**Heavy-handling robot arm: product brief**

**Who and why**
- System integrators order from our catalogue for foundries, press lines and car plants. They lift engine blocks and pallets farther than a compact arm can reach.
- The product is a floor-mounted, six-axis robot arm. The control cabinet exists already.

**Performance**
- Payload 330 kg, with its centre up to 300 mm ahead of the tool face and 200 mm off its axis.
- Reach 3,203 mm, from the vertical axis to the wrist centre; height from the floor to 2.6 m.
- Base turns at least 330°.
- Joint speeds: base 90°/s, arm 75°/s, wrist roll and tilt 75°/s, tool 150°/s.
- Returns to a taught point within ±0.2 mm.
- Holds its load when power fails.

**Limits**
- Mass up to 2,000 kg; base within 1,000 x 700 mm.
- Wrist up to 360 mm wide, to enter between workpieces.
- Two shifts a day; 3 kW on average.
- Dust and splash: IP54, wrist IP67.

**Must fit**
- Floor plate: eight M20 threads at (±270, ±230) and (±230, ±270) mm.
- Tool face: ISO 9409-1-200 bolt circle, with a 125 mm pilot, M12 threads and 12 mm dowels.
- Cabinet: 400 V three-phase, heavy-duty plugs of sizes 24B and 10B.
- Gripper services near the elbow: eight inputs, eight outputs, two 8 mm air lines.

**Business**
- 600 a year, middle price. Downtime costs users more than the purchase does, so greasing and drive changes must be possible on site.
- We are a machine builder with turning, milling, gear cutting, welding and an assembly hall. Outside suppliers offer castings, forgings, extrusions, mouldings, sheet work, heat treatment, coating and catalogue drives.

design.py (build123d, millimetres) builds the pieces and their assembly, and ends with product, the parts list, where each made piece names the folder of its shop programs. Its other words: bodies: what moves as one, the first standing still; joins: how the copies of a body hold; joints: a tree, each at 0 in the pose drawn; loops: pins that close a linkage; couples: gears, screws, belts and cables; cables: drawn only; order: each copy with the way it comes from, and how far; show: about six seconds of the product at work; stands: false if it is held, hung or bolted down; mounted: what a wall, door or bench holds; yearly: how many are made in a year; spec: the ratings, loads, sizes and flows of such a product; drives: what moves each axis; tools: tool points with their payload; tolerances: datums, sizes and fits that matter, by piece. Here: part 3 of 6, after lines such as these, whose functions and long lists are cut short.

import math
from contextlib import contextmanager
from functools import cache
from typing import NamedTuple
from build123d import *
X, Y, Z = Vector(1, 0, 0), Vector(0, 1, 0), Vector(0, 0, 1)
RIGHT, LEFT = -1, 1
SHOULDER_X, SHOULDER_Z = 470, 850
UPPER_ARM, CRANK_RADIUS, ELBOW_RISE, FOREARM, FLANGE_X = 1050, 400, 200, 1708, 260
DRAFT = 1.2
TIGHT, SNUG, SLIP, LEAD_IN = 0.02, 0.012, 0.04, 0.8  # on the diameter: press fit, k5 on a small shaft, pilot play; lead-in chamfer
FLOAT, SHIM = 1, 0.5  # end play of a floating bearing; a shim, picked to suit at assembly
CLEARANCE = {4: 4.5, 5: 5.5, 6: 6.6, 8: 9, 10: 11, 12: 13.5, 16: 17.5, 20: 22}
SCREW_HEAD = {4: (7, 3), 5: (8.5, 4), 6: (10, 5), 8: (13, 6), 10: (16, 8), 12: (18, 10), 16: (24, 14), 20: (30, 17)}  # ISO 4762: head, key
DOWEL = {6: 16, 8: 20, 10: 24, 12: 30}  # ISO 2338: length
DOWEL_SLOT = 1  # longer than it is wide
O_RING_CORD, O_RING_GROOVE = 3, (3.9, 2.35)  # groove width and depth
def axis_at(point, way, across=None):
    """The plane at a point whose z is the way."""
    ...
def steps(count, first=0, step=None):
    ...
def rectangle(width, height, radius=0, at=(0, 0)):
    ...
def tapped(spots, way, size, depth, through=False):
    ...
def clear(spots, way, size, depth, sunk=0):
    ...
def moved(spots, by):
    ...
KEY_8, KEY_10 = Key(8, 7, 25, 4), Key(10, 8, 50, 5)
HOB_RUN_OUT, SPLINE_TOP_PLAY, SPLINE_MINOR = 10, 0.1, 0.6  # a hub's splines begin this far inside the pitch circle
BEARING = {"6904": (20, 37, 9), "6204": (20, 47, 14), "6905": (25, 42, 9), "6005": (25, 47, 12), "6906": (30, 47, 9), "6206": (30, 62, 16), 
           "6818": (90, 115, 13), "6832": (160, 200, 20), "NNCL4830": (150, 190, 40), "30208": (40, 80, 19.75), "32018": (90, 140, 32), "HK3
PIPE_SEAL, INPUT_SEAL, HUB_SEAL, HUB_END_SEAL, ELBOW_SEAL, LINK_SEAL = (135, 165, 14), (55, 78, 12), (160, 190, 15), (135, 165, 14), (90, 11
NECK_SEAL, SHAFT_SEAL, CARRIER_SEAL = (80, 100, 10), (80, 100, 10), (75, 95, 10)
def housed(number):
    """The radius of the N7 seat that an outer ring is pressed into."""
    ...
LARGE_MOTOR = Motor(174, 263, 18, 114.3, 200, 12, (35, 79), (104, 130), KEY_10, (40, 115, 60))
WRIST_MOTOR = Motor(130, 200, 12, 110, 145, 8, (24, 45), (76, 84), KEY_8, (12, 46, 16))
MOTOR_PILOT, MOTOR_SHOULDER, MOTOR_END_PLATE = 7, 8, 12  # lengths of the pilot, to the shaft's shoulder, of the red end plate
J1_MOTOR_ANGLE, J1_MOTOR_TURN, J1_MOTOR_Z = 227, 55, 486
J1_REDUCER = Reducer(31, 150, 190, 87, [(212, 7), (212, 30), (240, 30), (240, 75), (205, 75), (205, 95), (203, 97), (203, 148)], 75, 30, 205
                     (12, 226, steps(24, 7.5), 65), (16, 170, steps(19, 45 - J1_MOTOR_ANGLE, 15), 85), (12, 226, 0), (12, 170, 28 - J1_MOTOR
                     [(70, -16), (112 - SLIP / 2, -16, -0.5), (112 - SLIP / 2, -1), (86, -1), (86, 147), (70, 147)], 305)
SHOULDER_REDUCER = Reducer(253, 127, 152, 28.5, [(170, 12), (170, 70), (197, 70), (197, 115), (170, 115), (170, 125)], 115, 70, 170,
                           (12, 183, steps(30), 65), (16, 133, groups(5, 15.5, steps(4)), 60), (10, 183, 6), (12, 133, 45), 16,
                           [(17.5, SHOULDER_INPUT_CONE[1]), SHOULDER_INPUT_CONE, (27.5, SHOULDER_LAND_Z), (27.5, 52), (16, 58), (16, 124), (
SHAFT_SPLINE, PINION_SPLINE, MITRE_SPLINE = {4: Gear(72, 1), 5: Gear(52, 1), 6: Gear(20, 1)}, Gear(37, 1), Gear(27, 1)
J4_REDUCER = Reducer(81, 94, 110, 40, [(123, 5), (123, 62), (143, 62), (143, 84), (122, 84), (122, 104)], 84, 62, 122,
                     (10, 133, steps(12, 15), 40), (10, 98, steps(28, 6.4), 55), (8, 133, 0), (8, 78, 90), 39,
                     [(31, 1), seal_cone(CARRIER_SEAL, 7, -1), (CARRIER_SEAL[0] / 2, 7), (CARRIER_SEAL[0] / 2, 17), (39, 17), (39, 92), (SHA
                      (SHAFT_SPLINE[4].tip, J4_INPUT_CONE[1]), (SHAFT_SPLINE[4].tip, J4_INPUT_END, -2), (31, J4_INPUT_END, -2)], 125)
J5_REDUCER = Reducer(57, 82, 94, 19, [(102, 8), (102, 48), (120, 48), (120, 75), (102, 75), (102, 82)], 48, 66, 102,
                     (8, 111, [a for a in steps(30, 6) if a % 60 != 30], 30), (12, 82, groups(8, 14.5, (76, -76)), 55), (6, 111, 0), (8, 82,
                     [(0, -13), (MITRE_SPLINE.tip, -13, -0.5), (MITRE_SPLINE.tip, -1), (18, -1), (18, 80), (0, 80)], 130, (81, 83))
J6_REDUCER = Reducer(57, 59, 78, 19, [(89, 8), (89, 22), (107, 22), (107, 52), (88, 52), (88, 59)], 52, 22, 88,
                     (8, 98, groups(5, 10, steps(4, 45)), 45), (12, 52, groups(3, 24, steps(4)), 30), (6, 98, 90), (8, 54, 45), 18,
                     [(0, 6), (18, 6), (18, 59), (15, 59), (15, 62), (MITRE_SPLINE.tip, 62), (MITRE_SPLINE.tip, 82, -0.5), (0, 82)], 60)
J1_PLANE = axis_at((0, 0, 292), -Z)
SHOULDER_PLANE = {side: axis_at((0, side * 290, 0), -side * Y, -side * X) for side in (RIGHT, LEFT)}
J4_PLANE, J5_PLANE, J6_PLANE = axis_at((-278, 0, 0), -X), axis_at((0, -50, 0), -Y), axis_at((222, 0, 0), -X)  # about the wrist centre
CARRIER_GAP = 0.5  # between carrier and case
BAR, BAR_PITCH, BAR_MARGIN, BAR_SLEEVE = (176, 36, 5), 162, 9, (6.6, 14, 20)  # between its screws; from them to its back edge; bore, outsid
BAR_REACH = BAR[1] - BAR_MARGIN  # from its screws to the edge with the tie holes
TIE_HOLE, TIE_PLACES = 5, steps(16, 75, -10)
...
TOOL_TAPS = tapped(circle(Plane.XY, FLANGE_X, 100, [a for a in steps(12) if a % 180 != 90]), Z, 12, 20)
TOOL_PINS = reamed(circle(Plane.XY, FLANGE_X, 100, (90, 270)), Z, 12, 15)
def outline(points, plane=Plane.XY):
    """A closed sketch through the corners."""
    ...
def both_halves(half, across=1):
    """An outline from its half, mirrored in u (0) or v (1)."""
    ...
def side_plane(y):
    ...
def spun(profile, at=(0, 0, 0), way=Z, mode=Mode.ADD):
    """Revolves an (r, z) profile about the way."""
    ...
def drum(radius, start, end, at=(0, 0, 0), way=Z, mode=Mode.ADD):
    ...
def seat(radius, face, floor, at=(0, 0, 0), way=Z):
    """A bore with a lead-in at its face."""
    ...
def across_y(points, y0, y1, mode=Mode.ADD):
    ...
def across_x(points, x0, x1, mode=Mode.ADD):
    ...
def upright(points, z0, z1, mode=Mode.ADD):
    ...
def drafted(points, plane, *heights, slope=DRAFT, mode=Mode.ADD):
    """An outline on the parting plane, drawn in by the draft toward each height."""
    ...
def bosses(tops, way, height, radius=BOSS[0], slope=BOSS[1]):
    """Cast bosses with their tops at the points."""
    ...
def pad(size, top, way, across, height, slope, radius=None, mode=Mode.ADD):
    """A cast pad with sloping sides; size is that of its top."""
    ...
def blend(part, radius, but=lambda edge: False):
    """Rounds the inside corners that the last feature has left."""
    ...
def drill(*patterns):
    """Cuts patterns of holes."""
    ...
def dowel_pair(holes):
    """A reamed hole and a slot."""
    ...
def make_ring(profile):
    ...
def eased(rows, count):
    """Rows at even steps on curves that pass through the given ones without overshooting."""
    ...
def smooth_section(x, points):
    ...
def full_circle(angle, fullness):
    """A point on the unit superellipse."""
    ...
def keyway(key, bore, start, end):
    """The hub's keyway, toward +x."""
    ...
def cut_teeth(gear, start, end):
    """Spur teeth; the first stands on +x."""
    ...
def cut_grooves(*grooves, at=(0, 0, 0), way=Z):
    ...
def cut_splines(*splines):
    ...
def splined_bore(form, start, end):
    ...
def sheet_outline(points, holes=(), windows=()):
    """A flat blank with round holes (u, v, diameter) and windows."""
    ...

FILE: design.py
# ================================================================ turret
def turret_section(y, share):
    """The turret seen from the side: deck, hollow back, ring round the shoulder, belly."""
    grow = (CHEEK_OUT - y) * math.tan(math.radians(DRAFT))
    ring = lambda angle: (SHOULDER_X + (CHEEK_RADIUS + grow) * math.cos(math.radians(angle)), SHOULDER_Z + (CHEEK_RADIUS + grow) * math.sin(math.radians(angle)))
    back, belly = [(x - grow, z + grow) for x, z in CHEEK_BACK[:2]], [Vector(middle) * (1 - share) + Vector(side) * share for middle, side in TURRET_BELLY]
    with BuildSketch(side_plane(y)) as sketch:
        with BuildLine():
            Polyline(belly[-1], *[(x - grow, z - grow) for x, z in TURRET_KEEL], back[0])
            ThreePointArc(*back, ring(170))
            ThreePointArc(ring(170), ring(90), ring(-8))
            Line(ring(-8), belly[0])
            add(Edge.make_spline(belly, parameters=[0, 1, 2, 3]))
        make_face()
    return sketch.sketch


@cache
def turret_hull():
    with BuildPart() as hull:
        loft([turret_section(*row) for row in TURRET_CROWN])
        mirror(about=Plane.XZ)
        upright(TURRET_PLAN, 200, 1200, Mode.INTERSECT)
        spun(TURRET_TABLE)
    return hull.part


@cache
def turret_skin():
    with BuildPart() as skin:
        add(turret_hull())
        for side in (RIGHT, LEFT):
            spun([(0, CHEEK_WEB), (CHEEK_RING + 1, CHEEK_WEB), (CHEEK_RING, CHEEK_OUT + 1), (CHEEK_RING, CHEEK_FACE), (0, CHEEK_FACE)], CHEEK_PLANE[side].origin, side * Y)
            for x in FORK_PAD_X:
                pad(FORK_PAD, (x, side * FORK_PAD_Y[1], FORK_PAD_Z), side * Y, X, FORK_PAD_Y[1] - FORK_PAD_Y[0], DRAFT, 5)
            pad(CLAMP_PAD, (CLAMP_AT[0], side * CLAMP_PAD_AT[0], CLAMP_PAD_AT[1]), side * Y, X, 7, 30, 4)
        for taps in TURRET_BOSS_TAPS:
            bosses(taps.spots, taps.way, 12)
        bosses(RIM_BOSSES, X, 14, 11)
        bosses([BELLY_LUG_AT], -Z, 32, 18)
        add(turret_fittings())
    return skin.part


@cache
def turret_fittings():
    """What stands in the hollow between the cheeks: the motor's pedestal, stop lugs, the buffers' seats."""
    with BuildPart() as fittings:
        spun(PEDESTAL, J1_MOTOR_XY)
        extrude(outline(rectangle(PEDESTAL_PLATE[0], PEDESTAL_PLATE[0], -PEDESTAL_CORNER), J1_MOTOR_PLANE), PEDESTAL_PLATE[1], dir=-Z)
        inner, outer, width, y = STOP_LUG
        for plane in STOP_LUG_PLANES:
            extrude(outline(rectangle(outer - inner, width, 5, ((inner + outer) / 2, 0)), plane), CHEEK_WEB + 4 - y, dir=Y)
        spun([(0, 0), (BUFFER[0] / 2 + 2, 0), (BUFFER[0] / 2 + 2, -14), (6, -90), (0, -90)], BUFFER_AT - X * 0.01)
        width, thin, deep = BUFFER_LUG
        for taps, (*_, side) in zip(BUFFER_TAPS[1:], BUFFER_LUGS):
            root = CHEEK_WEB + 4 - side * taps.spots[0].Y
            plane = Plane(origin=taps.spots[0], x_dir=side * Y, z_dir=side * Y.cross(taps.way))
            extrude(outline([(-width / 2, 0), (root, 0), (root, -deep), (root - 50, -deep), (-width / 2, -thin, 12)], plane), width / 2, both=True)
    return fittings.part


@cache
def turret_room():
    with BuildPart() as room:
        sections = sorted((side * y, belly) for y, belly in TURRET_ROOM.items() for side in (RIGHT, LEFT))
        loft([outline([(-260, DECK_Z), *belly, (belly[-1][0], 1130), (-260, 1130)], side_plane(y)) for y, belly in sections], ruled=True)
        across_x(rectangle(2 * CHEEK_IN, 400, TURRET_LIP_RADIUS, (0, TURRET_LIP + 200)), 680, 780)
        across_y(CHEEK_POCKET, -CHEEK_WEB, CHEEK_WEB)
        for side in (RIGHT, LEFT):
            spun(CHEEK_RELIEF, CHEEK_PLANE[side].origin, side * Y)
        add(turret_fittings(), mode=Mode.SUBTRACT)
        drum(CHEEK_BORE - 4, -CHEEK_FACE - 10, CHEEK_FACE + 10, CHEEK_PLANE[LEFT].origin, Y)
        across_y(rectangle(*CABLE_WINDOW, CABLE_WINDOW_AT), -CHEEK_FACE - 10, CHEEK_FACE + 10)
        for holes in CHEEK_HOLES:
            for spot in holes.spots:
                spun(CLAMPING_RECESS, spot, -holes.way)
        spun(GEAR_POCKET)
        spun(TABLE_POCKET)
        spun(PEDESTAL_CORE, J1_MOTOR_XY)
    return room.part


def make_turret():
    with BuildPart() as turret:
        add(turret_skin())
        add(turret_room(), mode=Mode.SUBTRACT)
        face = TURRET_Z
        for radius, floor in TURRET_SEATS:
            seat(radius, face, floor)
            face = floor
        for side in (RIGHT, LEFT):
            seat(CHEEK_BORE, CHEEK_FACE, CHEEK_IN - 1, CHEEK_PLANE[side].origin, side * Y)
        seat(LARGE_MOTOR.pilot / 2, J1_MOTOR_Z, J1_MOTOR_Z - MOTOR_PILOT - 1, J1_MOTOR_XY)
        drum(BEARING["6009"][1] / 2, J1_MOTOR_Z - J1_PINION_BEARING - BEARING["6009"][2] - FLOAT, 410, J1_MOTOR_XY, mode=Mode.SUBTRACT)
        drill(TURRET_HOLES, TURRET_RECESSES, J1_REDUCER.carrier_pin_hole(J1_PLANE), J1_MOTOR_TAPS, J1_GREASE_TAP, *BUFFER_TAPS, bar_taps(TURRET_BAR), STANDPIPE_TAPS, STANDPIPE_PINS)
        drill(*CHEEK_TAPS, *CHEEK_HOLES, *CLAMP_HOLES, *FORK_PAD_TAPS, *TURRET_BOSS_TAPS, DECK_DRAINS, TURRET_STOP_TAP, RIM_TAPS, TABLE_TAPS)
    return turret.part


@cache
def shoulder_plate_body():
    with BuildPart() as body:
        spun(PLATE_PROFILE)
        bosses(PLATE_BOSS_TAPS.spots, Z, 9, 14)
    return body.part


def make_shoulder_plate():
    with BuildPart() as plate:
        add(shoulder_plate_body())
        drill(PLATE_RIM_HOLES, PLATE_CARRIER_HOLES, PLATE_MOTOR_TAPS, PLATE_BOSS_TAPS, PLATE_RIM_TAPS, PLATE_JACK_TAPS, *PLATE_GREASE_TAPS)
        drill(SHOULDER_REDUCER.carrier_pin_hole(PLATE_PLANE))
    return plate.part


# ================================================================ upper arm
def reducer_pocket(way, mode=Mode.ADD):
    """As cored, in the flange that a shoulder reducer is bolted to."""
    drum(SHOULDER_REDUCER.spigot - 4, ARM_POCKET_Y, ARM_FLANGE_Y + 10, way=way, mode=mode)


def arm_section(z, rear, front, right, left, corner=ARM_CORNER, draft=DRAFT):
    """A box section whose sides lean in from the parting at x = 0."""
    lean = lambda x: abs(x) * math.tan(math.radians(draft))
    half = lambda y, s: [(rear, y - s * lean(rear), corner), (0, y), (front, y - s * lean(front), corner)]
    return outline(half(right, -1) + half(left, 1)[::-1], Plane.XY.offset(z))


@cache
def upper_arm_skin():
    with BuildPart() as skin:
        loft([arm_section(*row) for row in eased(ARM_ROWS, 24)])
        pad(STOP_PAD, (STOP_PAD_X, *STOP_PAD_AT), X, Y, 18, 58, 14)
        blend(skin, STOP_PAD_BLEND)
        fillet(skin.faces().filter_by(Plane.YZ).sort_by(Axis.X)[-1].edges(), STOP_PAD_BLEND)
        spun(ARM_FLANGE + ARM_HUB, way=-Y)
        for side in (RIGHT, LEFT):
            drum(EAR_RADIUS, EAR_IN - 10, EAR_FACE[side], Z * UPPER_ARM, side * Y)
            out = Z.rotate(Axis.Y, EAR_RIB_ANGLE)
            pad((EAR_FACE[side] - EAR_IN - 16, EAR_RIB[1]), Z * UPPER_ARM + out * EAR_RIB[0] + Y * side * (EAR_FACE[side] + EAR_IN) / 2, out, Y, 12, 30, 3)
        bosses(ARM_BOSSES, -Y, 24, 14, 25)
        bosses(ARM_BACK_BOSSES, -X, 26, 12)
        bosses([at for at, _ in BUFFER_BACKINGS], -X, 26, BUFFER[0] / 2 + 3)
        across_y(ARM_GUSSET, *ARM_GUSSET_Y)
    return skin.part


@cache
def fork_web():
    length, width, thickness = FORK_WEB
    with BuildPart() as web:
        extrude(outline(rectangle(length, width, 0, (length / 2, 0)), FORK_WEB_PLANE), thickness / 2, both=True)
        extrude(outline(rectangle(*FORK_WEB_WINDOW, FORK_WEB_WINDOW_AT), FORK_WEB_PLANE), thickness, both=True, mode=Mode.SUBTRACT)
        fillet([edge for face in web.faces() for wire in face.inner_wires() for edge in wire.edges()], FORK_WEB_EDGE)
    return web.part


@cache
def upper_arm_room():
    inner = [(z, rear + ARM_WALL, front - ARM_WALL, right + ARM_WALL + 3, left - ARM_WALL - 3) for z, rear, front, right, left in ARM_ROWS[1:9]]
    first = (-90, -30, 184, -110, 12)
    with BuildPart() as opening:
        across_x(ARM_BACK_OPENING, -130, 30)
        split(bisect_by=FORK_WEB_PLANE.offset(FORK_WEB[2] / 2))
    with BuildPart() as room:
        loft([outline(rectangle(front - rear, left - right, 14, ((rear + front) / 2, (left + right) / 2)), Plane.XY.offset(z))
              for z, rear, front, right, left in [first, (110, *inner[0][1:4], 12), *inner[1:], *ARM_ROOM_TOP]], ruled=True)
        add(fork_web(), mode=Mode.SUBTRACT)
        blend(room, FORK_WEB_EDGE)
        spun(ARM_HUB_ROOM, way=-Y)
        spun(ARM_HUB_BOSS, way=Y, mode=Mode.SUBTRACT)
        drum(HUB_RECESS, HUB_FACE_Y, HUB_FACE_Y + 30, way=Y)
        reducer_pocket(-Y)
        across_x(ARM_NOTCH, 20, 220)
        upright(rectangle(*ARM_FOOT_WINDOW, ARM_FOOT_WINDOW_AT), -130, -80)
        add(opening.part)
        across_x(rectangle(*ARM_CABLE_WINDOW, ARM_CABLE_WINDOW_AT), -110, -50)
        across_y(GUARD_LEDGE, *GUARD_Y, Mode.SUBTRACT)
        for at, side in BUFFER_BACKINGS:
            pad((100, 40), at + X * 38 + Y * side * 30, X, Y, 24, 45, mode=Mode.SUBTRACT)
        drum(EAR_BORE - 4, -EAR_FACE[RIGHT] - 10, EAR_FACE[LEFT] + 10, Z * UPPER_ARM, Y)
        for side in (RIGHT, LEFT):
            drum(66, ELBOW_BEARING_Y + 4, EAR_FACE[side] + 10, Z * UPPER_ARM, side * Y)
    return room.part


def make_upper_arm():
    with BuildPart() as arm:
        add(upper_arm_skin())
        add(upper_arm_room(), mode=Mode.SUBTRACT)
        seat(SHOULDER_REDUCER.spigot, ARM_FLANGE_Y, ARM_POCKET_Y, way=-Y)
        seat(housed("NNCL4830"), HUB_FACE_Y, HUB_BEARING_Y, way=Y)
        drum(HUB_RELIEF[0], HUB_BEARING_Y - HUB_RELIEF[1], HUB_BEARING_Y, way=Y, mode=Mode.SUBTRACT)
        drum(HUB_END_SEAL[1] / 2, HUB_BOSS_END - 1, HUB_BEARING_Y, way=Y, mode=Mode.SUBTRACT)
        for side in (RIGHT, LEFT):
            seat(BEARING["32018"][1] / 2, EAR_FACE[side], ELBOW_BEARING_Y, Z * UPPER_ARM, side * Y)
            drum(CUP_RELIEF[0], ELBOW_BEARING_Y - CUP_RELIEF[1], ELBOW_BEARING_Y, Z * UPPER_ARM, side * Y, Mode.SUBTRACT)
            seat(ELBOW_SEAL[1] / 2, ELBOW_SEAL_Y + ELBOW_SEAL[2], ELBOW_SEAL_Y, Z * UPPER_ARM, side * Y)
            drum(EAR_BORE, EAR_IN - 1, ELBOW_BEARING_Y, Z * UPPER_ARM, side * Y, Mode.SUBTRACT)
        drill(HUB_GREASE_TAP, HUB_GREASE_WAY)
        drill(ARM_CASE_TAPS, SHOULDER_REDUCER.case_pin_hole(SHOULDER_PLANE[RIGHT]), ARM_STOP_TAPS, *CAP_TAPS, ARM_BOSS_TAPS, GUARD_TAPS, FOLD_BUFFER_TAP, bar_taps(ARM_BAR))
    return arm.part


# ================================================================ crank, counterweight, link
def fork_pads(mode=Mode.ADD):
    """The faces of a fork that the link's pin is clamped to."""
    spun([(0, FORK_PAD_IN), (24, FORK_PAD_IN), (24, FORK[2] + 2), (36, FORK[2] + 2), (33, FORK_PAD_OUT), (0, FORK_PAD_OUT)], -X * CRANK_RADIUS, Y, mode)

def fork_bores(face):
    seat(LINK_SEAL[0] / 2, face, FORK_PAD_IN, -X * CRANK_RADIUS, Y)
    drum(BEARING["30208"][0] / 2, FORK_PAD_IN - 1, FORK_PAD_OUT + 1, -X * CRANK_RADIUS, Y, Mode.SUBTRACT)


def joint_flange(x0, x1):
    """The bolting flange between crank and counterweight."""
    across_x(rectangle(WEIGHT_JOINT_Y[1] - WEIGHT_JOINT_Y[0], WEIGHT_JOINT_Z[1] - WEIGHT_JOINT_Z[0] + 8, 10, (sum(WEIGHT_JOINT_Y) / 2, sum(WEIGHT_JOINT_Z) / 2)), x0, x1)


@cache
def crank_casting():
    with BuildPart() as lever:
        drafted(CRANK_LEVER, side_plane(FORK[3]), FORK[3] - FORK[0])
        across_x(rectangle(600, 600), WEIGHT_JOINT_X - 20, WEIGHT_JOINT_X, Mode.SUBTRACT)
        joint_flange(WEIGHT_JOINT_X, WEIGHT_JOINT_X + JOINT_FLANGE[0])
        across_y(CRANK_SLOT, FORK[1], FORK[2], Mode.SUBTRACT)
        across_y(CRANK_RELIEF, 0, FORK[1] + 30, Mode.SUBTRACT)
        spun([(0, 0), (CRANK_NOSE[0], 0), CRANK_NOSE, (0, CRANK_NOSE[1])], way=Y, mode=Mode.SUBTRACT)
    with BuildPart() as casting:
        add(lever.part)
        spun(ARM_FLANGE + CRANK_HUB, way=Y)
        out = X.rotate(Axis.Y, -HUB_FLAT_ANGLE)
        extrude(outline(HUB_FLAT, axis_at((0, 0, 0), out.cross(Y), out)), CRANK_HUB[0][0] / 2, both=True, mode=Mode.SUBTRACT)
        drafted(CRANK_DOG, side_plane(FORK[3]).rotated((0, -CRANK_DOG_ANGLE, 0)), *(FORK[3] - y for y in STOP_RING_Y))
        pad(RING_PAD, RING_PAD_AT, -Y, Y.cross(RING_PAD_AT), 6, 25, 6)
        fork_pads()
        spun(CRANK_CORE, way=Y, mode=Mode.SUBTRACT)
        reducer_pocket(Y, Mode.SUBTRACT)
    return casting.part


def make_crank():
    with BuildPart() as crank:
        add(crank_casting())
        seat(SHOULDER_REDUCER.spigot, ARM_FLANGE_Y, ARM_POCKET_Y, way=Y)
        fork_bores(FORK[0])
        drill(CRANK_CASE_TAPS, SHOULDER_REDUCER.case_pin_hole(SHOULDER_PLANE[LEFT]), CRANK_STOP_TAPS, CRANK_JOINT_HOLES, CRANK_JOINT_PINS)
    return crank.part


@cache
def counterweight_skin():
    with BuildPart() as skin:
        drafted(WEIGHT_PLAN, Plane.XY.offset(WEIGHT_PARTING_Z), -160, 200)
        across_y(WEIGHT_SIDE, WEIGHT_ENDS[0] - 5, WEIGHT_ENDS[1] + 5, Mode.INTERSECT)
        top, flanks = ([e for f in skin.faces() if low < f.normal_at().Z < high for e in f.edges()] for low, high in ((0.5, 2), (0, 0.5)))
        fillet([e for e in top if e in flanks and e.center().X < WEIGHT_JOINT_X - 10], WEIGHT_EDGE)
        for taps in WEIGHT_BOSS_TAPS:
            bosses(taps.spots, taps.way, 22, 20, 32)
    return skin.part


@cache
def counterweight_casting():
    with BuildPart() as casting:
        add(counterweight_skin())
        joint_flange(WEIGHT_JOINT_X - JOINT_FLANGE[1], WEIGHT_JOINT_X)
        across_y(WEIGHT_GROOVE, *WEIGHT_GROOVE_Y, Mode.SUBTRACT)
        across_y(WEIGHT_RECESS, *WEIGHT_RECESS_Y, Mode.SUBTRACT)
        for core in WEIGHT_CORES:
            across_y(core, WEIGHT_ENDS[0] + WEIGHT_END_WALL, WEIGHT_ENDS[1] - WEIGHT_END_WALL, Mode.SUBTRACT)
    return casting.part


def make_counterweight():
    with BuildPart() as weight:
        add(counterweight_casting())
        drill(WEIGHT_JOINT_TAPS, *WEIGHT_BOSS_TAPS)
        dowel_pair(WEIGHT_JOINT_PINS)
    return weight.part


@cache
def link_skin():
    radius, half = LINK_EYE
    with BuildPart() as skin:
        loft([outline(both_halves([(LINK_DEPTH / 2 - 0.7, t, LINK_CORNER), (LINK_DEPTH / 2, 0), (LINK_DEPTH / 2 - 0.7, -t, LINK_CORNER)], 0), Plane.XY.offset(z)) for z, t in LINK_ROWS], ruled=True)
        for z in (0, UPPER_ARM):
            spun([(0, -half), (radius - 1, -half), (radius, 0), (radius - 1, half), (0, half)], Z * z, Y)
    return skin.part


def make_link():
    with BuildPart() as link:
        add(link_skin())
        for z in (0, UPPER_ARM):
            drum(LINK_RIB[1], -LINK_EYE[1], LINK_EYE[1], Z * z, Y, Mode.SUBTRACT)
            for side in (RIGHT, LEFT):
                seat(housed("30208"), LINK_EYE[1], LINK_RIB[0], Z * z, side * Y)
        drill(LINK_HOLES, LINK_GREASE_TAPS, LINK_GREASE_WAYS)
    return link.part


# ================================================================ forearm
def forearm_section(x, half, top, low_half, bottom, fullness):
    points = []
    for angle in steps(20, 90):
        u, v = full_circle(angle, 2 if math.sin(math.radians(angle)) >= 0 else fullness)
        points.append((u * half, ELBOW_RISE + v * (top - ELBOW_RISE)) if v >= 0 else (u * (half + (low_half - half) * v * v), ELBOW_RISE + v * (ELBOW_RISE - bottom)))
    return smooth_section(x, points)


def case_step(points, front, edge):
    """A flat-sided step of the gear housing, from the motor plate forward."""
    with BuildPart() as step:
        across_x(points, CASE_FACE_X, front)
        fillet(step.faces().sort_by(Axis.X)[-1].edges(), edge)
    return step.part


def tail_cheek(radius, knee, y):
    """A cheek of the link's fork: its edges run on tangents into a round end about the pin."""
    pin, (low, high) = Vector(-CRANK_RADIUS, 0), TAIL_Z
    corners = Vector(knee, low), Vector(TAIL_END, high)
    under, over = (pin + (p - pin).normalized().rotate(Axis.Z, side * math.degrees(math.acos(radius / (p - pin).length))) * radius for p, side in zip(corners, (-1, 1)))
    with BuildSketch(side_plane(y)) as cheek:
        with BuildLine():
            Polyline(under, corners[0], (TAIL_ROOT, low), (TAIL_ROOT, high), corners[1], over)
            ThreePointArc(over, pin - X * radius, under)
        make_face()
    return cheek.sketch


@cache
def forearm_tail():
    with BuildPart() as tail:
        for radius, knee, (right, left) in TAIL_CHEEKS:
            extrude(tail_cheek(radius, knee, right), left - right, dir=Y)
        upright(TAIL_WAIST, -100, 100, Mode.SUBTRACT)
        across_x(TAIL_DUCT, TAIL_END, TAIL_ROOT)
        across_x(rectangle(BOX_Y[1] - BOX_Y[0], BOX_Z[1] - BOX_Z[0] - 2 * BOX_SHEET, 4, (sum(BOX_Y) / 2, sum(BOX_Z) / 2)), *BOX_FRAME_X)
        for taps in TAIL_BOSS_TAPS:
            bosses(taps.spots, taps.way, 14)
    return tail.part


@cache
def forearm_skin():
    with BuildPart() as skin:
        loft([forearm_section(*row) for row in eased(FOREARM_ROWS, 12)])
        for points, (front, edge, foot) in zip((both_halves(CASE_SWELLING, 0), CASE_GABLE, both_halves(CASE_FLANGE, 0)), CASE_STEPS):
            add(case_step(points, front, edge))
            blend(skin, foot, but=lambda edge: edge.center().X < FOREARM_ROWS[0][0] + 1)
        for side in (RIGHT, LEFT):
            pad(SIDE_PAD_SIZE, (SIDE_PAD_AT[0], side * SIDE_PAD_FACE, SIDE_PAD_AT[1]), side * Y, X, 30, 25)
            blend(skin, PAD_BLEND)
        for x, z in REAR_PADS:
            pad(REAR_PAD, (x, 0, z), Z, Y, 44, 12)
        spun(FLARE, Z * ELBOW_RISE, X)
        radius, inner, outer = FOREARM_EAR
        for side in (RIGHT, LEFT):
            spun([(0, inner - 8), (radius + 2, inner - 8), (radius, outer, 4), (0, outer)], way=side * Y)
        for x in TOP_PADS:
            pad(TOP_PAD[:2], (x, 0, TOP_PAD_Z), Z, Y, 46, TOP_PAD[2])
        for taps in CASE_GREASE_TAPS:
            bosses(taps.spots, taps.way, 22, 11.5, DRAFT)
        pad(NOSE_LUG, (NOSE_LUG_X, 0, NOSE_LUG_Z), -Z, X, 60, 2, 12)
        pad((ZERO_MARK[0], ZERO_MARK[1] / 2), (NOSE_LUG_X, 0, NOSE_LUG_Z + ZERO_MARK[2]), Z, X, ZERO_MARK[2] + 1, 25, 0.5, Mode.SUBTRACT)
        add(forearm_tail())
        fork_pads()
    return skin.part


@cache
def forearm_bore():
    """The hollow that the drive shafts run in."""
    with BuildPart() as room:
        loft([forearm_section(*row) for row in FOREARM_ROOM_ROWS])
        spun(FLARE_ROOM, Z * ELBOW_RISE, X)
        spun([(0, CASE_FACE_X - 20), (GEAR_ROOM_RADIUS, CASE_FACE_X - 20), (GEAR_ROOM_RADIUS, BULKHEAD_X[0] - 2, 6), (BULKHEAD_BORE, BULKHEAD_X[0] - 2), (BULKHEAD_BORE, -20), (0, -20)], Z * ELBOW_RISE, X)
        spun(BULKHEAD_BOSS, Z * ELBOW_RISE, X, Mode.SUBTRACT)
        across_x(GEAR_SUMP, *GEAR_SUMP_X)
        for axis, (radius, x) in PINION_ROOM.items():
            spun([(0, CASE_FACE_X - 20), (radius, CASE_FACE_X - 20), (radius, x, 6), (0, x)], PINION_AT[axis], X)
    return room.part


@cache
def forearm_underside():
    """The arch between the ears, and the tail's rooms for harness and link."""
    with BuildPart() as arch:
        across_y(ARCH, -FOREARM_EAR[1], FOREARM_EAR[1])
        fillet([e for e in arch.edges() if abs(abs(e.center().Y) - FOREARM_EAR[1]) < 0.01 and e.center().Z > 60], 30)
    with BuildPart() as room:
        add(arch.part)
        across_x(TAIL_DUCT_ROOM, TAIL_END + TAIL_WALL, -100)
        upright(rectangle(*TAIL_HAND_HOLE, tuple(TAIL_COVER_AT)), -70, -30)
        upright(TAIL_LINK_ROOM, -110, TAIL_Z[1] - TAIL_WALL)
        upright(rectangle(170, FORK[2] - FORK[1], 0, (-CRANK_RADIUS, LINK_Y)), 0, 100)
        upright(rectangle(*TAIL_SLOT, TAIL_SLOT_AT), 0, 90)
        across_x(rectangle(*BOX_WINDOW, BOX_WINDOW_AT), BOX_FRAME_X[0] - 10, -270)
        across_y(TAIL_HAUNCH, *TAIL_HAUNCH_Y, Mode.SUBTRACT)
        fork_pads(Mode.SUBTRACT)
    return room.part


def make_forearm():
    with BuildPart() as forearm:
        add(forearm_skin())
        add(forearm_bore(), mode=Mode.SUBTRACT)
        add(forearm_underside(), mode=Mode.SUBTRACT)
        fork_bores(TAIL_FORK_Y)
        seat(J4_REDUCER.spigot, NOSE_X, NOSE_X - SPIGOT_DEPTH[4], Z * ELBOW_RISE, X)
        drum(SHAFT_GUIDE, SHAFT_GUIDE_X[0] - 1, SHAFT_GUIDE_X[1] + 1, Z * ELBOW_RISE, X, Mode.SUBTRACT)
        seat(BEARING["6818"][1] / 2, BULKHEAD_X[0] - 2, GEAR_BEARING_END[4], Z * ELBOW_RISE, X)
        seat(GEAR_SEAL[4][1] / 2, GEAR_BEARING_END[4], GEAR_SEAL_X[4], Z * ELBOW_RISE, X)
        for side in (RIGHT, LEFT):
            seat(BEARING["32018"][0] / 2, FOREARM_EAR[2], ELBOW_PIN_FOOT, way=side * Y)
        drill(NOSE_TAPS, J4_REDUCER.case_pin_hole(FOREARM_NOSE_PLANE), CASE_TAPS, CASE_PINS, *ELBOW_TAPS, EAR_BORES, *FLANGE_RIM_TAPS, NOSE_LUG_TAPS)
        drill(TOP_PAD_TAPS, REAR_PAD_TAPS, *SIDE_PAD_TAPS, *TAIL_BOSS_TAPS, BOX_SIDE_TAPS, *BOX_TOP_TAPS, TAIL_COVER_TAPS, PIVOT_CAP_TAPS, *CASE_GREASE_TAPS, bar_taps(TAIL_BAR))
    return forearm.part


# ================================================================ wrist castings
def neck_section(x, right, left, half, fullness):
    points = [full_circle(angle, fullness) for angle in steps(20, 90)]
    return smooth_section(x, [((left + right) / 2 + u * (left - right) / 2, v * half) for u, v in points])


@cache
def neck_skin():
    with BuildPart() as skin:
        loft([neck_section(*row) for row in eased(NECK_ROWS, 9)])
        spun(NECK_FLANGE, way=X)
        spun(NECK_HEAD, way=Y)
        for side in (-1, 1):
            top = (NECK_PLATE_X, 0, side * NECK_PLATE_Z)
            pad((NECK_PLATE[0] + 10, NECK_PLATE[1] + 14), top, -side * Z, X, 16, 45, 12, Mode.SUBTRACT)
            pad((NECK_PLATE[0] + 4, NECK_PLATE[1] + 4), top, side * Z, X, 10, 25, 10)
        pad(NECK_PAD, (NECK_PAD_X, NECK_PAD_Y, 0), -Y, Z, 14, 8, 6)
    return skin.part


@cache
def neck_room():
    with BuildPart() as room:
        spun(NECK_HEAD_ROOM, way=Y)
        spun(NECK_ROOM, way=X)
    return room.part

def make_neck():
    with BuildPart() as neck:
        add(neck_skin())
        add(neck_room(), mode=Mode.SUBTRACT)
        seat(J4_REDUCER.bore - CARRIER_GAP + SLIP / 2, NECK_REAR, J4_PLANE.origin.X, way=X)
        seat(CARTRIDGE_POCKET[0], J4_PLANE.origin.X, -CARTRIDGE_FACE, way=X)
        seat(CARTRIDGE_RADIUS, -CARTRIDGE_FACE, CARTRIDGE_SEAT_END, way=X)
        seat(J5_REDUCER.bore - CARRIER_GAP + SLIP / 2, NECK_HEAD[0][1], J5_PLANE.origin.Y, way=Y)
        seat(NECK_SEAL[1] / 2, NECK_HEAD[-1][1], NECK_HEAD[-1][1] - NECK_SEAL[2], way=Y)
        drill(NECK_HOLES, NECK_J5_HOLES, J4_REDUCER.carrier_pin_hole(J4_PLANE), J5_REDUCER.carrier_pin_hole(J5_PLANE), NECK_PAD_TAPS, CARTRIDGE_TAPS, *NECK_MARK_TAPS)
    return neck.part


@cache
def housing_skin():
    with BuildPart() as skin:
        outer, inner = HOUSING_RING_Y
        spun([(0, outer), (HOUSING_RING - 1, outer), (HOUSING_RING, inner), (0, inner)], way=Y)
        drafted(HOUSING_ARM, side_plane(inner), inner - outer)
        across_y(HOUSING_BLOCK, inner, HOUSING_SIDE_Y)
        spun(HOUSING_BOSS, X * CROSS_X, Y)
        across_x(HOUSING_FLANGE, *HOUSING_FLANGE_X)
        drum(max(J6_REDUCER.case)[0], *HOUSING_FLANGE_X, way=X)
        spun(HOUSING_CLEARANCE, way=Y, mode=Mode.SUBTRACT)
    return skin.part


@cache
def housing_room():
    with BuildPart() as room:
        drum(J5_REDUCER.spigot - 4, HOUSING_RING_Y[0] - 10, HOUSING_RING_Y[1] + 1, way=Y)
        drum(MITRE_ROOM[0] - 3, MITRE_ROOM[1], 80, X * CROSS_X, Y)
        spun([(0, CROSS_X + 8), (HOUSING_CHAMBER, CROSS_X + 8, 6), (HOUSING_CHAMBER, 190), (0, 190)], way=X)
        across_y(HOUSING_SUMP, *HOUSING_SUMP_Y)
    return room.part


def make_tilting_housing():
    with BuildPart() as housing:
        add(housing_skin())
        add(housing_room(), mode=Mode.SUBTRACT)
        seat(J5_REDUCER.spigot, HOUSING_RING_Y[0], HOUSING_RING_Y[1] + 1, way=Y)
        seat(J6_REDUCER.spigot, HOUSING_FLANGE_X[1], HOUSING_FLANGE_X[1] - SPIGOT_DEPTH[6], way=X)
        seat(MITRE_ROOM[0], HOUSING_SIDE_Y, MITRE_ROOM[1], X * CROSS_X, Y)
        drill(HOUSING_J5_TAPS, HOUSING_COVER_TAPS, J5_REDUCER.case_pin_hole(J5_PLANE), HOUSING_PAD_TAPS)
        drill(HOUSING_J6_TAPS, J6_REDUCER.case_pin_hole(J6_PLANE), HOUSING_CASE_TAPS, HOUSING_CASE_PINS)
    return housing.part


def stepped_seat(radius, width, face, inward, at, way):
    """For a sliding outer ring, with a relief behind what turns in it."""
    seat(radius, face, face + inward * width, at, way)
    drum(radius - 3, face, face + inward * (width + 1), at, way, Mode.SUBTRACT)


def floating_seat(number, face, inward, at, way):
    _, outside, width = BEARING[number]
    seat(outside / 2, face, face + inward * (width + FLOAT), at, way)


def make_gear_case():
    with BuildPart() as case:
        drafted(GEAR_CASE, side_plane(GEAR_CASE_Y[1]), GEAR_CASE_Y[1] - GEAR_CASE_Y[0])
        drafted(GEAR_CASE_ROOM, side_plane(GEAR_CASE_Y[1]), GEAR_CASE_Y[1] - GEAR_CASE_FLOOR, mode=Mode.SUBTRACT)
        stepped_seat(BEARING["6204"][1] / 2, BEARING["6204"][2], GEAR_CASE_FLOOR, -1, X * CROSS_X / 2, Y)
        for x in (0, CROSS_X):
            spun([(0, MITRE.back), (BEARING_BOSS, MITRE.back, -LEAD_IN), (BEARING_BOSS, GEAR_CASE_Y[0]), (0, GEAR_CASE_Y[0])], X * x, Y)
            seat(housed("6206"), MITRE.back, CROSS_BEARING_END, X * x, Y)
            drum(SHAFT_WAY_RADIUS, GEAR_CASE_Y[0], GEAR_CASE_FLOOR, X * x, Y, Mode.SUBTRACT)
        cut_grooves(BOSS_GROOVE, at=X * CROSS_X, way=Y)
        drill(GEAR_CASE_HOLES, GEAR_CASE_TAPS, GEAR_CASE_TOP_PINS)
        dowel_pair(GEAR_CASE_PIN_HOLES)
    return case.part


@cache
def gear_cover_body():
    with BuildPart() as body:
        drafted(GEAR_CASE, side_plane(GEAR_CASE_Y[1]), GEAR_CASE_Y[1] - GEAR_COVER_Y)
        chamfer(body.edges().group_by(Axis.Y)[-1], 4)
    return body.part


def make_gear_cover():
    with BuildPart() as cover:
        add(gear_cover_body())
        for x in (0, CROSS_X):
            floating_seat("6005", GEAR_CASE_Y[1], 1, X * x, Y)
        stepped_seat(BEARING["6204"][1] / 2, IDLER_SEAT_END - GEAR_CASE_Y[1], GEAR_CASE_Y[1], 1, X * CROSS_X / 2, Y)
        drill(GEAR_COVER_HOLES, GEAR_COVER_TAP)
        dowel_pair(GEAR_COVER_PIN_HOLES)
    return cover.part


@cache
def round_cover_body():
    with BuildPart() as body:
        spun(ROUND_COVER_PROFILE)
        for top in COVER_BOSS_TOPS:
            pad(COVER_BOSS, top, Z, Vector(top.X, top.Y), 7, 4, 3)
    return body.part


def make_round_cover():
    with BuildPart() as cover:
        add(round_cover_body())
        drill(ROUND_COVER_HOLES, ROUND_COVER_TAP, ROUND_COVER_RIM_TAP)
    return cover.part


def make_motor_plate():
    with BuildPart() as plate:
        drafted(both_halves(MOTOR_PLATE, 0), Plane.YZ.offset(CASE_FACE_X), -MOTOR_PLATE_THICKNESS)
        for axis, centre in PINION_AT.items():
            seat(WRIST_MOTOR.pilot / 2, MOTOR_FACE_X, MOTOR_FACE_X + MOTOR_PILOT + 1, centre, X)
            drum(PINION_WAY_RADIUS[axis], MOTOR_FACE_X, CASE_FACE_X, centre, X, Mode.SUBTRACT)
        stepped_seat(*TAIL_SEAT, CASE_FACE_X, -1, Z * ELBOW_RISE, X)
        drill(MOTOR_PLATE_HOLES, WRIST_MOTOR_TAPS, *PLATE_EDGE_TAPS)
        dowel_pair(MOTOR_PLATE_PIN_HOLES)
    return plate.part


# ================================================================ turned pieces
def washer_profile(bore, outside, thickness):
    return ((bore / 2, 0), (outside / 2, 0), (outside / 2, thickness, -0.5), (bore / 2, thickness))


PIPE_JOURNALS = [(PIPE_SEAT_D / 2 + 2 * TIGHT, PIPE_END_Z, PIPE_FOOT_Z), (PIPE_SEAL[0] / 2, PIPE_LAND_Z, PIPE_TOP_Z)]  # ground for the base and for the seal: radius, from, to
PIPE_PROFILE = [(PIPE_BORE / 2, PIPE_END_Z, -2), (PIPE_JOURNALS[0][0], PIPE_END_Z, -1), (PIPE_JOURNALS[0][0], PIPE_FOOT_Z), (PIPE_SEAL[0] / 2 - 0.5, PIPE_FOOT_Z), (PIPE_SEAL[0] / 2 - 0.5, PIPE_LAND_Z),
                (PIPE_SEAL[0] / 2, PIPE_LAND_Z), (PIPE_SEAL[0] / 2, PIPE_TOP_Z, -2), (PIPE_BORE / 2, PIPE_TOP_Z, -2)]


def make_cable_pipe():
    with BuildPart() as pipe:
        spun(PIPE_PROFILE)
    return pipe.part


def make_standpipe():
    with BuildPart() as pipe:
        spun(STANDPIPE_PROFILE)
    return pipe.part


def make_elbow_pin():
    with BuildPart() as pin:
        spun(ELBOW_PIN_PROFILE)
        drill(ELBOW_PIN_HOLES, ELBOW_PIN_TAP)
    return pin.part


def make_link_pin():
    with BuildPart() as pin:
        spun(LINK_PIN_PROFILE)
        drill(LINK_PIN_TAP)
    return pin.part


def make_link_spacer():
    with BuildPart() as spacer:
        spun(LINK_SPACER_PROFILE)
    return spacer.part


def make_link_washer():
    with BuildPart() as washer:
        spun(washer_profile(*LINK_WASHER))
    return washer.part


def make_cone_spacer():
    with BuildPart() as spacer:
        spun(CONE_SPACER_PROFILE)
    return spacer.part


def make_seal_ring():
    with BuildPart() as ring:
        spun(SEAL_RING_PROFILE)
    return ring.part


def make_seal_plate():
    with BuildPart() as plate:
        spun(SEAL_PLATE_PROFILE)
        cut_grooves(SEAL_PLATE_O_RING)
        drill(SEAL_PLATE_HOLES)
    return plate.part


def make_cartridge():
    with BuildPart() as cartridge:
        spun(CARTRIDGE_PROFILE)
        cut_grooves(CARTRIDGE_GROOVE, CARTRIDGE_O_RING)
        drill(CARTRIDGE_HOLES)
    return cartridge.part


def make_tool_flange():
    with BuildPart() as flange:
        spun(FLANGE_PROFILE)
        drill(FLANGE_HOLES, J6_REDUCER.carrier_pin_hole(FLANGE_PLANE), TOOL_TAPS, TOOL_PINS, FLANGE_GREASE_TAP)
    return flange.part


# ================================================================ gears and drive shafts
def make_j1_pinion():
    with BuildPart() as pinion:
        spun(J1_PINION_PROFILE)
        cut_grooves(J1_PINION_UNDERCUT)
        keyway(KEY_10, LARGE_MOTOR.shaft[0], MOTOR_SHOULDER, J1_PINION_UNDERCUT.start + 2)
        cut_teeth(J1_PINION, *J1_PINION_TEETH)
    return pinion.part


def make_centre_gear():
    with BuildPart() as gear:
        spun(CENTRE_GEAR_PROFILE)
        drill(CENTRE_GEAR_HOLES)
        cut_teeth(CENTRE_GEAR, 0, CENTRE_GEAR_FACE)
    return gear.part


def pinion_profile(axis):
    (start, end), nose, bore, stem, tip = PINION_TEETH[axis], PINION_END[axis], WRIST_MOTOR.shaft[0] / 2, PINION_STEM, PINION[axis].tip
    return [(bore, MOTOR_SHOULDER, -0.5), (stem, MOTOR_SHOULDER, -0.5), (stem, start), (tip, start), (tip, end), *([(stem, end), (stem, nose)] if nose > end else []), (bore, nose)]


def wrist_pinion(axis):
    with BuildPart() as pinion:
        spun(pinion_profile(axis))
        keyway(KEY_8, WRIST_MOTOR.shaft[0], MOTOR_SHOULDER, PINION_END[axis])
        cut_teeth(PINION[axis], *PINION_TEETH[axis])
    return pinion.part


def shaft_gear_profile(axis):
    (journal, start, end), spline, tip = GEAR_JOURNAL[axis], GEAR_SPLINE[axis], SHAFT_GEAR[axis].tip
    return [(tip, 0), (tip, GEAR_FACE), *GEAR_HUB[axis], (journal, start), (journal, end), GEAR_CONE[axis], (spline.form.tip, spline.shoulder), (spline.form.tip, spline.end, -1), *GEAR_INSIDE[axis]]


def shaft_gear(axis):
    with BuildPart() as gear:
        spun(shaft_gear_profile(axis))
        cut_splines(GEAR_SPLINE[axis])
        cut_teeth(SHAFT_GEAR[axis], 0, GEAR_FACE)
    return gear.part


def drive_shaft(axis):
    (outside, bore), (rear, front) = SHAFT[axis], SHAFT_X[axis]
    with BuildPart() as shaft:
        spun([(bore / 2, rear), (outside / 2, rear), (outside / 2, front), (bore / 2, front)])
    return shaft.part


def sleeve_profile(axis):
    """Its mouth is on z = 0."""
    (outside, mouth), minor, socket, end = SLEEVE[axis], SHAFT_SPLINE[axis].radius - SPLINE_MINOR, (SHAFT[axis][0] + SLEEVE_PLAY) / 2, SLEEVE_SPLINES + SLEEVE_SOCKET
    return [(minor, mouth / 2 - minor), (mouth / 2, 0), (outside / 2, 0, -1), (outside / 2, end), (socket, end, -0.5), (socket, SLEEVE_SPLINES), (minor, SLEEVE_SPLINES)]


def spline_sleeve(axis):
    with BuildPart() as sleeve:
        spun(sleeve_profile(axis))
        splined_bore(SHAFT_SPLINE[axis], -1, SLEEVE_SPLINES + 1)
    return sleeve.part


def make_j4_pinion():
    return wrist_pinion(4)


def make_j5_pinion():
    return wrist_pinion(5)


def make_j6_pinion():
    return wrist_pinion(6)


def make_j4_gear():
    return shaft_gear(4)


def make_j5_gear():
    return shaft_gear(5)


def make_j6_gear():
    return shaft_gear(6)


def make_j4_shaft():
    return drive_shaft(4)


def make_j5_shaft():
    return drive_shaft(5)

def make_j6_shaft():
    return drive_shaft(6)


def make_j4_spline_sleeve():
    return spline_sleeve(4)


def make_j5_spline_sleeve():
    return spline_sleeve(5)


def make_j6_spline_sleeve():
    return spline_sleeve(6)


def make_pinion_shaft():
    with BuildPart() as shaft:
        spun(PINION_SHAFT_PROFILE)
        cut_grooves(*PINION_SHAFT_GROOVES)
        cut_splines(PINION_END_SPLINE, INPUT_SPLINE[5])
    return shaft.part


def make_mitre_shaft():
    with BuildPart() as shaft:
        spun(MITRE_SHAFT_PROFILE)
        cut_grooves(MITRE_SHAFT_GROOVE)
        cut_splines(MITRE_END, INPUT_SPLINE[6])
        drill(MITRE_TAP)
    return shaft.part


def make_cross_shaft():
    with BuildPart() as shaft:
        spun(CROSS_SHAFT_PROFILE)
        cut_splines(MITRE_END)
        cut_teeth(IDLER, *SPUR_Y)
        drill(MITRE_TAP)
    return shaft.part


def make_idler_gear():
    with BuildPart() as gear:
        spun(IDLER_PROFILE)
        cut_teeth(IDLER, *SPUR_Y)
    return gear.part


# ================================================================ sheet metal, built flat on z = 0
def flat_holes(plane, *patterns):
    """Plain holes, and the clearance holes over tapped ones, in the sheet's plane."""
    return [(*tuple(plane.to_local_coords(p))[:2], CLEARANCE[holes.d] if holes.kind == "tapped" else holes.d) for holes in patterns for p in holes.spots]


def socket_screws(size, plane, z=0):
    return [plane.from_local_coords((u, v, z)) for u, v, _ in rectangle(*size.screws)]


def socket_window(size, plane, socket):
    return rectangle(*size.window, 2, tuple(plane.to_local_coords(socket.origin))[:2])


def local_taps(plane, taps):
    """Tapped holes given on the robot, in the sheet's own frame."""
    return taps._replace(spots=[plane.to_local_coords(p) for p in taps.spots], way=Z)


SIDE_COVER_PLANE = axis_at((0, SIDE_PAD_Y, SIDE_COVER_Z), -Y)
PANEL_PLANE = axis_at((BASE_REAR, 0, PANEL_Z), -X)
ZERO_PLANE = axis_at((0, ZERO_PLATE_Y, ZERO_PLATE_Z), -Y)
BOX_PLATE_PLANE = axis_at((sum(BOX_X) / 2, BOX_Y[0], sum(BOX_Z) / 2), -Y)
BOX_END_PLANE = axis_at((sum(BOX_X) / 2, BOX_Y[1], sum(BOX_Z) / 2), Y)
TAIL_COVER_PLANE = axis_at(TAIL_COVER_AT, -Z)
PANEL_SOCKETS = [(POWER_SOCKET, PANEL_POWER), (SIGNAL_SOCKET, PANEL_SIGNAL), (SIGNAL_SOCKET, PANEL_IO), (BATTERY_BOX, PANEL_BATTERY)]
PANEL_SOCKET_TAPS = tapped([p for size, at in PANEL_SOCKETS for p in socket_screws(size, at)], -X, 4, PANEL[2], True)
BOX_SOCKET_TAPS = tapped([p for at in BOX_SOCKETS for p in socket_screws(ELBOW_SOCKET, at)], -Y, 4, BOX_PLATE_THICKNESS, True)
PANEL_OWN_TAPS, BOX_PLATE_OWN_TAPS = local_taps(PANEL_PLANE, PANEL_SOCKET_TAPS), local_taps(BOX_PLATE_PLANE, BOX_SOCKET_TAPS)
CLAMP_PLANE = {side: axis_at((CLAMP_AT[0], side * (CHEEK_WEB - CLAMP[2]), CLAMP_AT[1]), side * Y, -side * X) for side in (RIGHT, LEFT)}
CLAMP_TAPS = tapped([CLAMP_PLANE[RIGHT].to_local_coords(p + Y * CLAMP_HOLES[0].depth) for p in CLAMP_HOLES[0].spots], Z, 8, CLAMP[2], True)


def side_cover_blank():
    return sheet_outline(rectangle(*SIDE_COVER[:2], 14), flat_holes(SIDE_COVER_PLANE, SIDE_COVER_TAPS))


def panel_blank():
    return sheet_outline(rectangle(*PANEL[:2], 8), flat_holes(PANEL_PLANE, PANEL_TAPS, PANEL_AIR_HOLES), [socket_window(size, PANEL_PLANE, at) for size, at in PANEL_SOCKETS])


def zero_plate_blank():
    return sheet_outline(rectangle(*ZERO_PLATE[:2], 2), flat_holes(ZERO_PLANE, ZERO_PLATE_TAPS))


def box_plate_blank():
    return sheet_outline(rectangle(BOX_X[1] - BOX_X[0], BOX_Z[1] - BOX_Z[0], 3), flat_holes(BOX_PLATE_PLANE, BOX_SIDE_TAPS), [socket_window(ELBOW_SOCKET, BOX_PLATE_PLANE, at) for at in BOX_SOCKETS])


def box_end_blank():
    return sheet_outline(rectangle(BOX_X[1] - BOX_X[0], BOX_Z[1] - BOX_Z[0], BOX_BEND + BOX_SHEET))


def tail_cover_blank():
    return sheet_outline(rectangle(*TAIL_COVER[:2], 4), flat_holes(TAIL_COVER_PLANE, TAIL_COVER_TAPS))


def clamp_blank():
    return sheet_outline(rectangle(*CLAMP[:2], 5), windows=[rectangle(*CLAMP_SLOT, (0, CLAMP[1] / 2 - 12))])


def harness_bar_blank():
    return sheet_outline(rectangle(*BAR[:2], 4, (0, BAR[1] / 2 - BAR_MARGIN)), flat_holes(Plane.XY, bar_taps(Plane.XY)) + [(x, BAR_REACH - 8, TIE_HOLE) for x in TIE_PLACES])


def neck_plate_blank():
    return sheet_outline(rectangle(*NECK_PLATE[:2], 9))


def lug_pad_blank():
    return sheet_outline(LUG_PAD_OUTLINE)


def elbow_cap_blank():
    with BuildSketch() as blank:
        Circle(CAP_RADIUS)
        with PolarLocations(CAP_SCREW_RADIUS, 4, 45):
            Circle(CAP_LUG)
            Circle(CLEARANCE[6] / 2, mode=Mode.SUBTRACT)
    return blank.sketch


def pivot_cap_blank():
    with BuildSketch() as blank:
        Circle(PIVOT_CAP[0])
        with Locations(*[PIVOT_PLANE.to_local_coords(p) for p in PIVOT_CAP_TAPS.spots]):
            Circle(CLEARANCE[PIVOT_CAP_TAPS.d] / 2, mode=Mode.SUBTRACT)
    return blank.sketch


def standpipe_foot_blank():
    radius, flat, thickness = STANDPIPE_FOOT
    middle = STANDPIPE_FOOT_PLANE.offset(thickness / 2)
    crossing = middle.to_local_coords(Axis(STANDPIPE_AXIS.origin, STANDPIPE_AXIS.z_dir).intersect(middle))
    hole, slot = (STANDPIPE_FOOT_PLANE.to_local_coords(p) for p in STANDPIPE_PINS.spots)
    with BuildSketch() as blank:
        RegularPolygon(radius, 6)
        split(bisect_by=Plane.YZ.offset(-flat))
        fillet(blank.vertices(), STANDPIPE_FOOT_CORNER)
        for u, v, d in [(crossing.X, crossing.Y, STANDPIPE_FOOT_HOLE), (hole.X, hole.Y, STANDPIPE_PIN_HOLE), *flat_holes(STANDPIPE_FOOT_PLANE, STANDPIPE_TAPS)]:
            with Locations((u, v)):
                Circle(d / 2, mode=Mode.SUBTRACT)
        with Locations(slot):
            SlotCenterToCenter(DOWEL_SLOT, STANDPIPE_PIN_HOLE, 90, mode=Mode.SUBTRACT)
    return blank.sketch


def sheet(blank, thickness, *taps):
    with BuildPart() as piece:
        extrude(blank, thickness, dir=Z)
        drill(*taps)
    return piece.part


def make_side_cover():
    return sheet(side_cover_blank(), SIDE_COVER[2])


def make_connector_panel():
    return sheet(panel_blank(), PANEL[2], PANEL_OWN_TAPS)


def make_zero_plate():
    return sheet(zero_plate_blank(), ZERO_PLATE[2])


def make_connector_plate():
    return sheet(box_plate_blank(), BOX_PLATE_THICKNESS, BOX_PLATE_OWN_TAPS)


def make_box_end():
    return sheet(box_end_blank(), BOX_SHEET)


def make_tail_cover():
    return sheet(tail_cover_blank(), TAIL_COVER[2])


def make_cable_clamp():
    return sheet(clamp_blank(), CLAMP[2], CLAMP_TAPS)


def make_harness_bar():
    return sheet(harness_bar_blank(), BAR[2])


def make_neck_plate():
    return sheet(neck_plate_blank(), NECK_PLATE[2])


def make_lug_pad():
    return sheet(lug_pad_blank(), LUG_PAD[2])


def make_elbow_cap():
    return sheet(elbow_cap_blank(), CAP_THICKNESS)


def make_pivot_cap():
    return sheet(pivot_cap_blank(), PIVOT_CAP[1])


def make_standpipe_foot():
    return sheet(standpipe_foot_blank(), STANDPIPE_FOOT[2])


def make_connector_box():
    (rear, front), (low, high), t = BOX_X, BOX_Z, BOX_SHEET
    with BuildPart() as box:
        across_y([(front, low), (rear, low, BOX_BEND + t), (rear, high, BOX_BEND + t), (front, high), (front, high - t), (rear + t, high - t, BOX_BEND), (rear + t, low + t, BOX_BEND), (front, low + t)], *BOX_Y)
        drill(*[clear(moved(taps.spots, taps.way * t), taps.way, taps.d, t) for taps in BOX_TOP_TAPS], BOX_AIR_HOLES)
    return box.part


def make_cable_guard():
    (back, toe), t, z = GUARD_FOOT, GUARD_SHEET, GUARD_FOOT_Z
    with BuildPart() as guard:
        across_y([(toe, z), (back, z, 2 * t), (back, z + GUARD_RISE), (back + t, z + GUARD_RISE), (back + t, z + t, t), (toe, z + t)], *GUARD_Y)
        revolve(outline(rectangle(t, GUARD_Y[1] - GUARD_Y[0], 0, (back + t / 2, sum(GUARD_Y) / 2)), Plane.XY.offset(z + GUARD_RISE)), Axis((back - GUARD_ROLL, 0, z + GUARD_RISE), -Y), GUARD_SWEEP)
        drill(clear(moved(GUARD_TAPS.spots, Z * t), Z, GUARD_TAPS.d, t))
    return guard.part


# ================================================================ bought: fasteners, bearings, seals
@cache
def screw(d, length):
    """ISO 4762."""
    head, key = SCREW_HEAD[d]
    with BuildPart() as part:
        spun([(0, -length), (d / 2, -length, -0.6), (d / 2, 0), (head / 2, 0), (head / 2, d, -d / 10), (0, d)])
        with BuildSketch(Plane.XY.offset(d)):
            RegularPolygon(key / 2, 6, major_radius=False)
        extrude(amount=-0.55 * d, mode=Mode.SUBTRACT)
    return part.part


def washer(bore, outside, thickness):
    return make_ring(washer_profile(bore, outside, thickness))


def shim(bore, outside):
    """DIN 988."""
    return make_ring(((bore / 2 + 0.05, 0), (outside / 2, 0), (outside / 2, SHIM), (bore / 2 + 0.05, SHIM)))


def circlip(clip):
    """As it sits in its groove, on z = 0."""
    floor, gap = clip.groove_d / 2, 0.13 * clip.d
    free_edge = floor + math.copysign(clip.width, clip.d - clip.groove_d)
    with BuildPart() as ring:
        with BuildSketch():
            Circle(max(floor, free_edge))
            Circle(min(floor, free_edge), mode=Mode.SUBTRACT)
            if clip.lug:
                with PolarLocations(floor - clip.lug / 2 - 0.2, 2, -14, 28, endpoint=True):
                    Circle(clip.lug / 2 - 0.2)
                    Circle(clip.lug / 5, mode=Mode.SUBTRACT)
            Rectangle(clip.d, gap, align=(Align.MIN, Align.CENTER), mode=Mode.SUBTRACT)
        extrude(amount=clip.thickness)
    return ring.part


def dowel(d):
    """ISO 2338."""
    return make_ring(((0, 0), (d / 2, 0, -d / 10), (d / 2, DOWEL[d], -d / 10), (0, DOWEL[d])))


@cache
def parallel_key(key):
    """Its underside on x = 0, its length along z."""
    with BuildPart() as part:
        with BuildSketch(Plane.YZ):
            SlotOverall(key.length, key.w, rotation=90)
        extrude(amount=key.h)
    return part.part


def key_at(key, diameter, z):
    return Pos(diameter / 2 - key.sunk, 0, z)


@cache
def torus(radius, cord):
    with BuildPart() as ring:
        Torus(radius, cord / 2)
    return ring.part


def o_ring_bore(spigot):
    """For the groove in a spigot of this radius."""
    return math.floor(2 * (spigot - O_RING_GROOVE[1]))


def o_ring(bore, cord=O_RING_CORD):
    return torus((bore + cord) / 2, cord)


def o_ring_groove(spigot, z):
    spun(rectangle(2 * O_RING_GROOVE[1], O_RING_GROOVE[0], 0, (spigot, z)), mode=Mode.SUBTRACT)


def lip_seal(shaft, outside, width):
    r, room = shaft / 2, (outside - shaft) / 2
    return make_ring(tuple((r + a * room, b * width) for a, b in ((0.2, 0), (0.93, 0), (1, 0.1), (1, 1), (0.75, 1), (0.72, 0.3), (0.3, 0.3), (0.3, 0.92), (0.15, 0.92), (0, 0.72), (0.15, 0.3))))


def rolling_ring(radius, size, z=0):
    """A row of balls or rollers as one ring."""
    return rectangle(size, size, -0.3 * size, (radius, z))


class Rings(NamedTuple):
    outer: Part
    inner: Part  # with the rolling elements
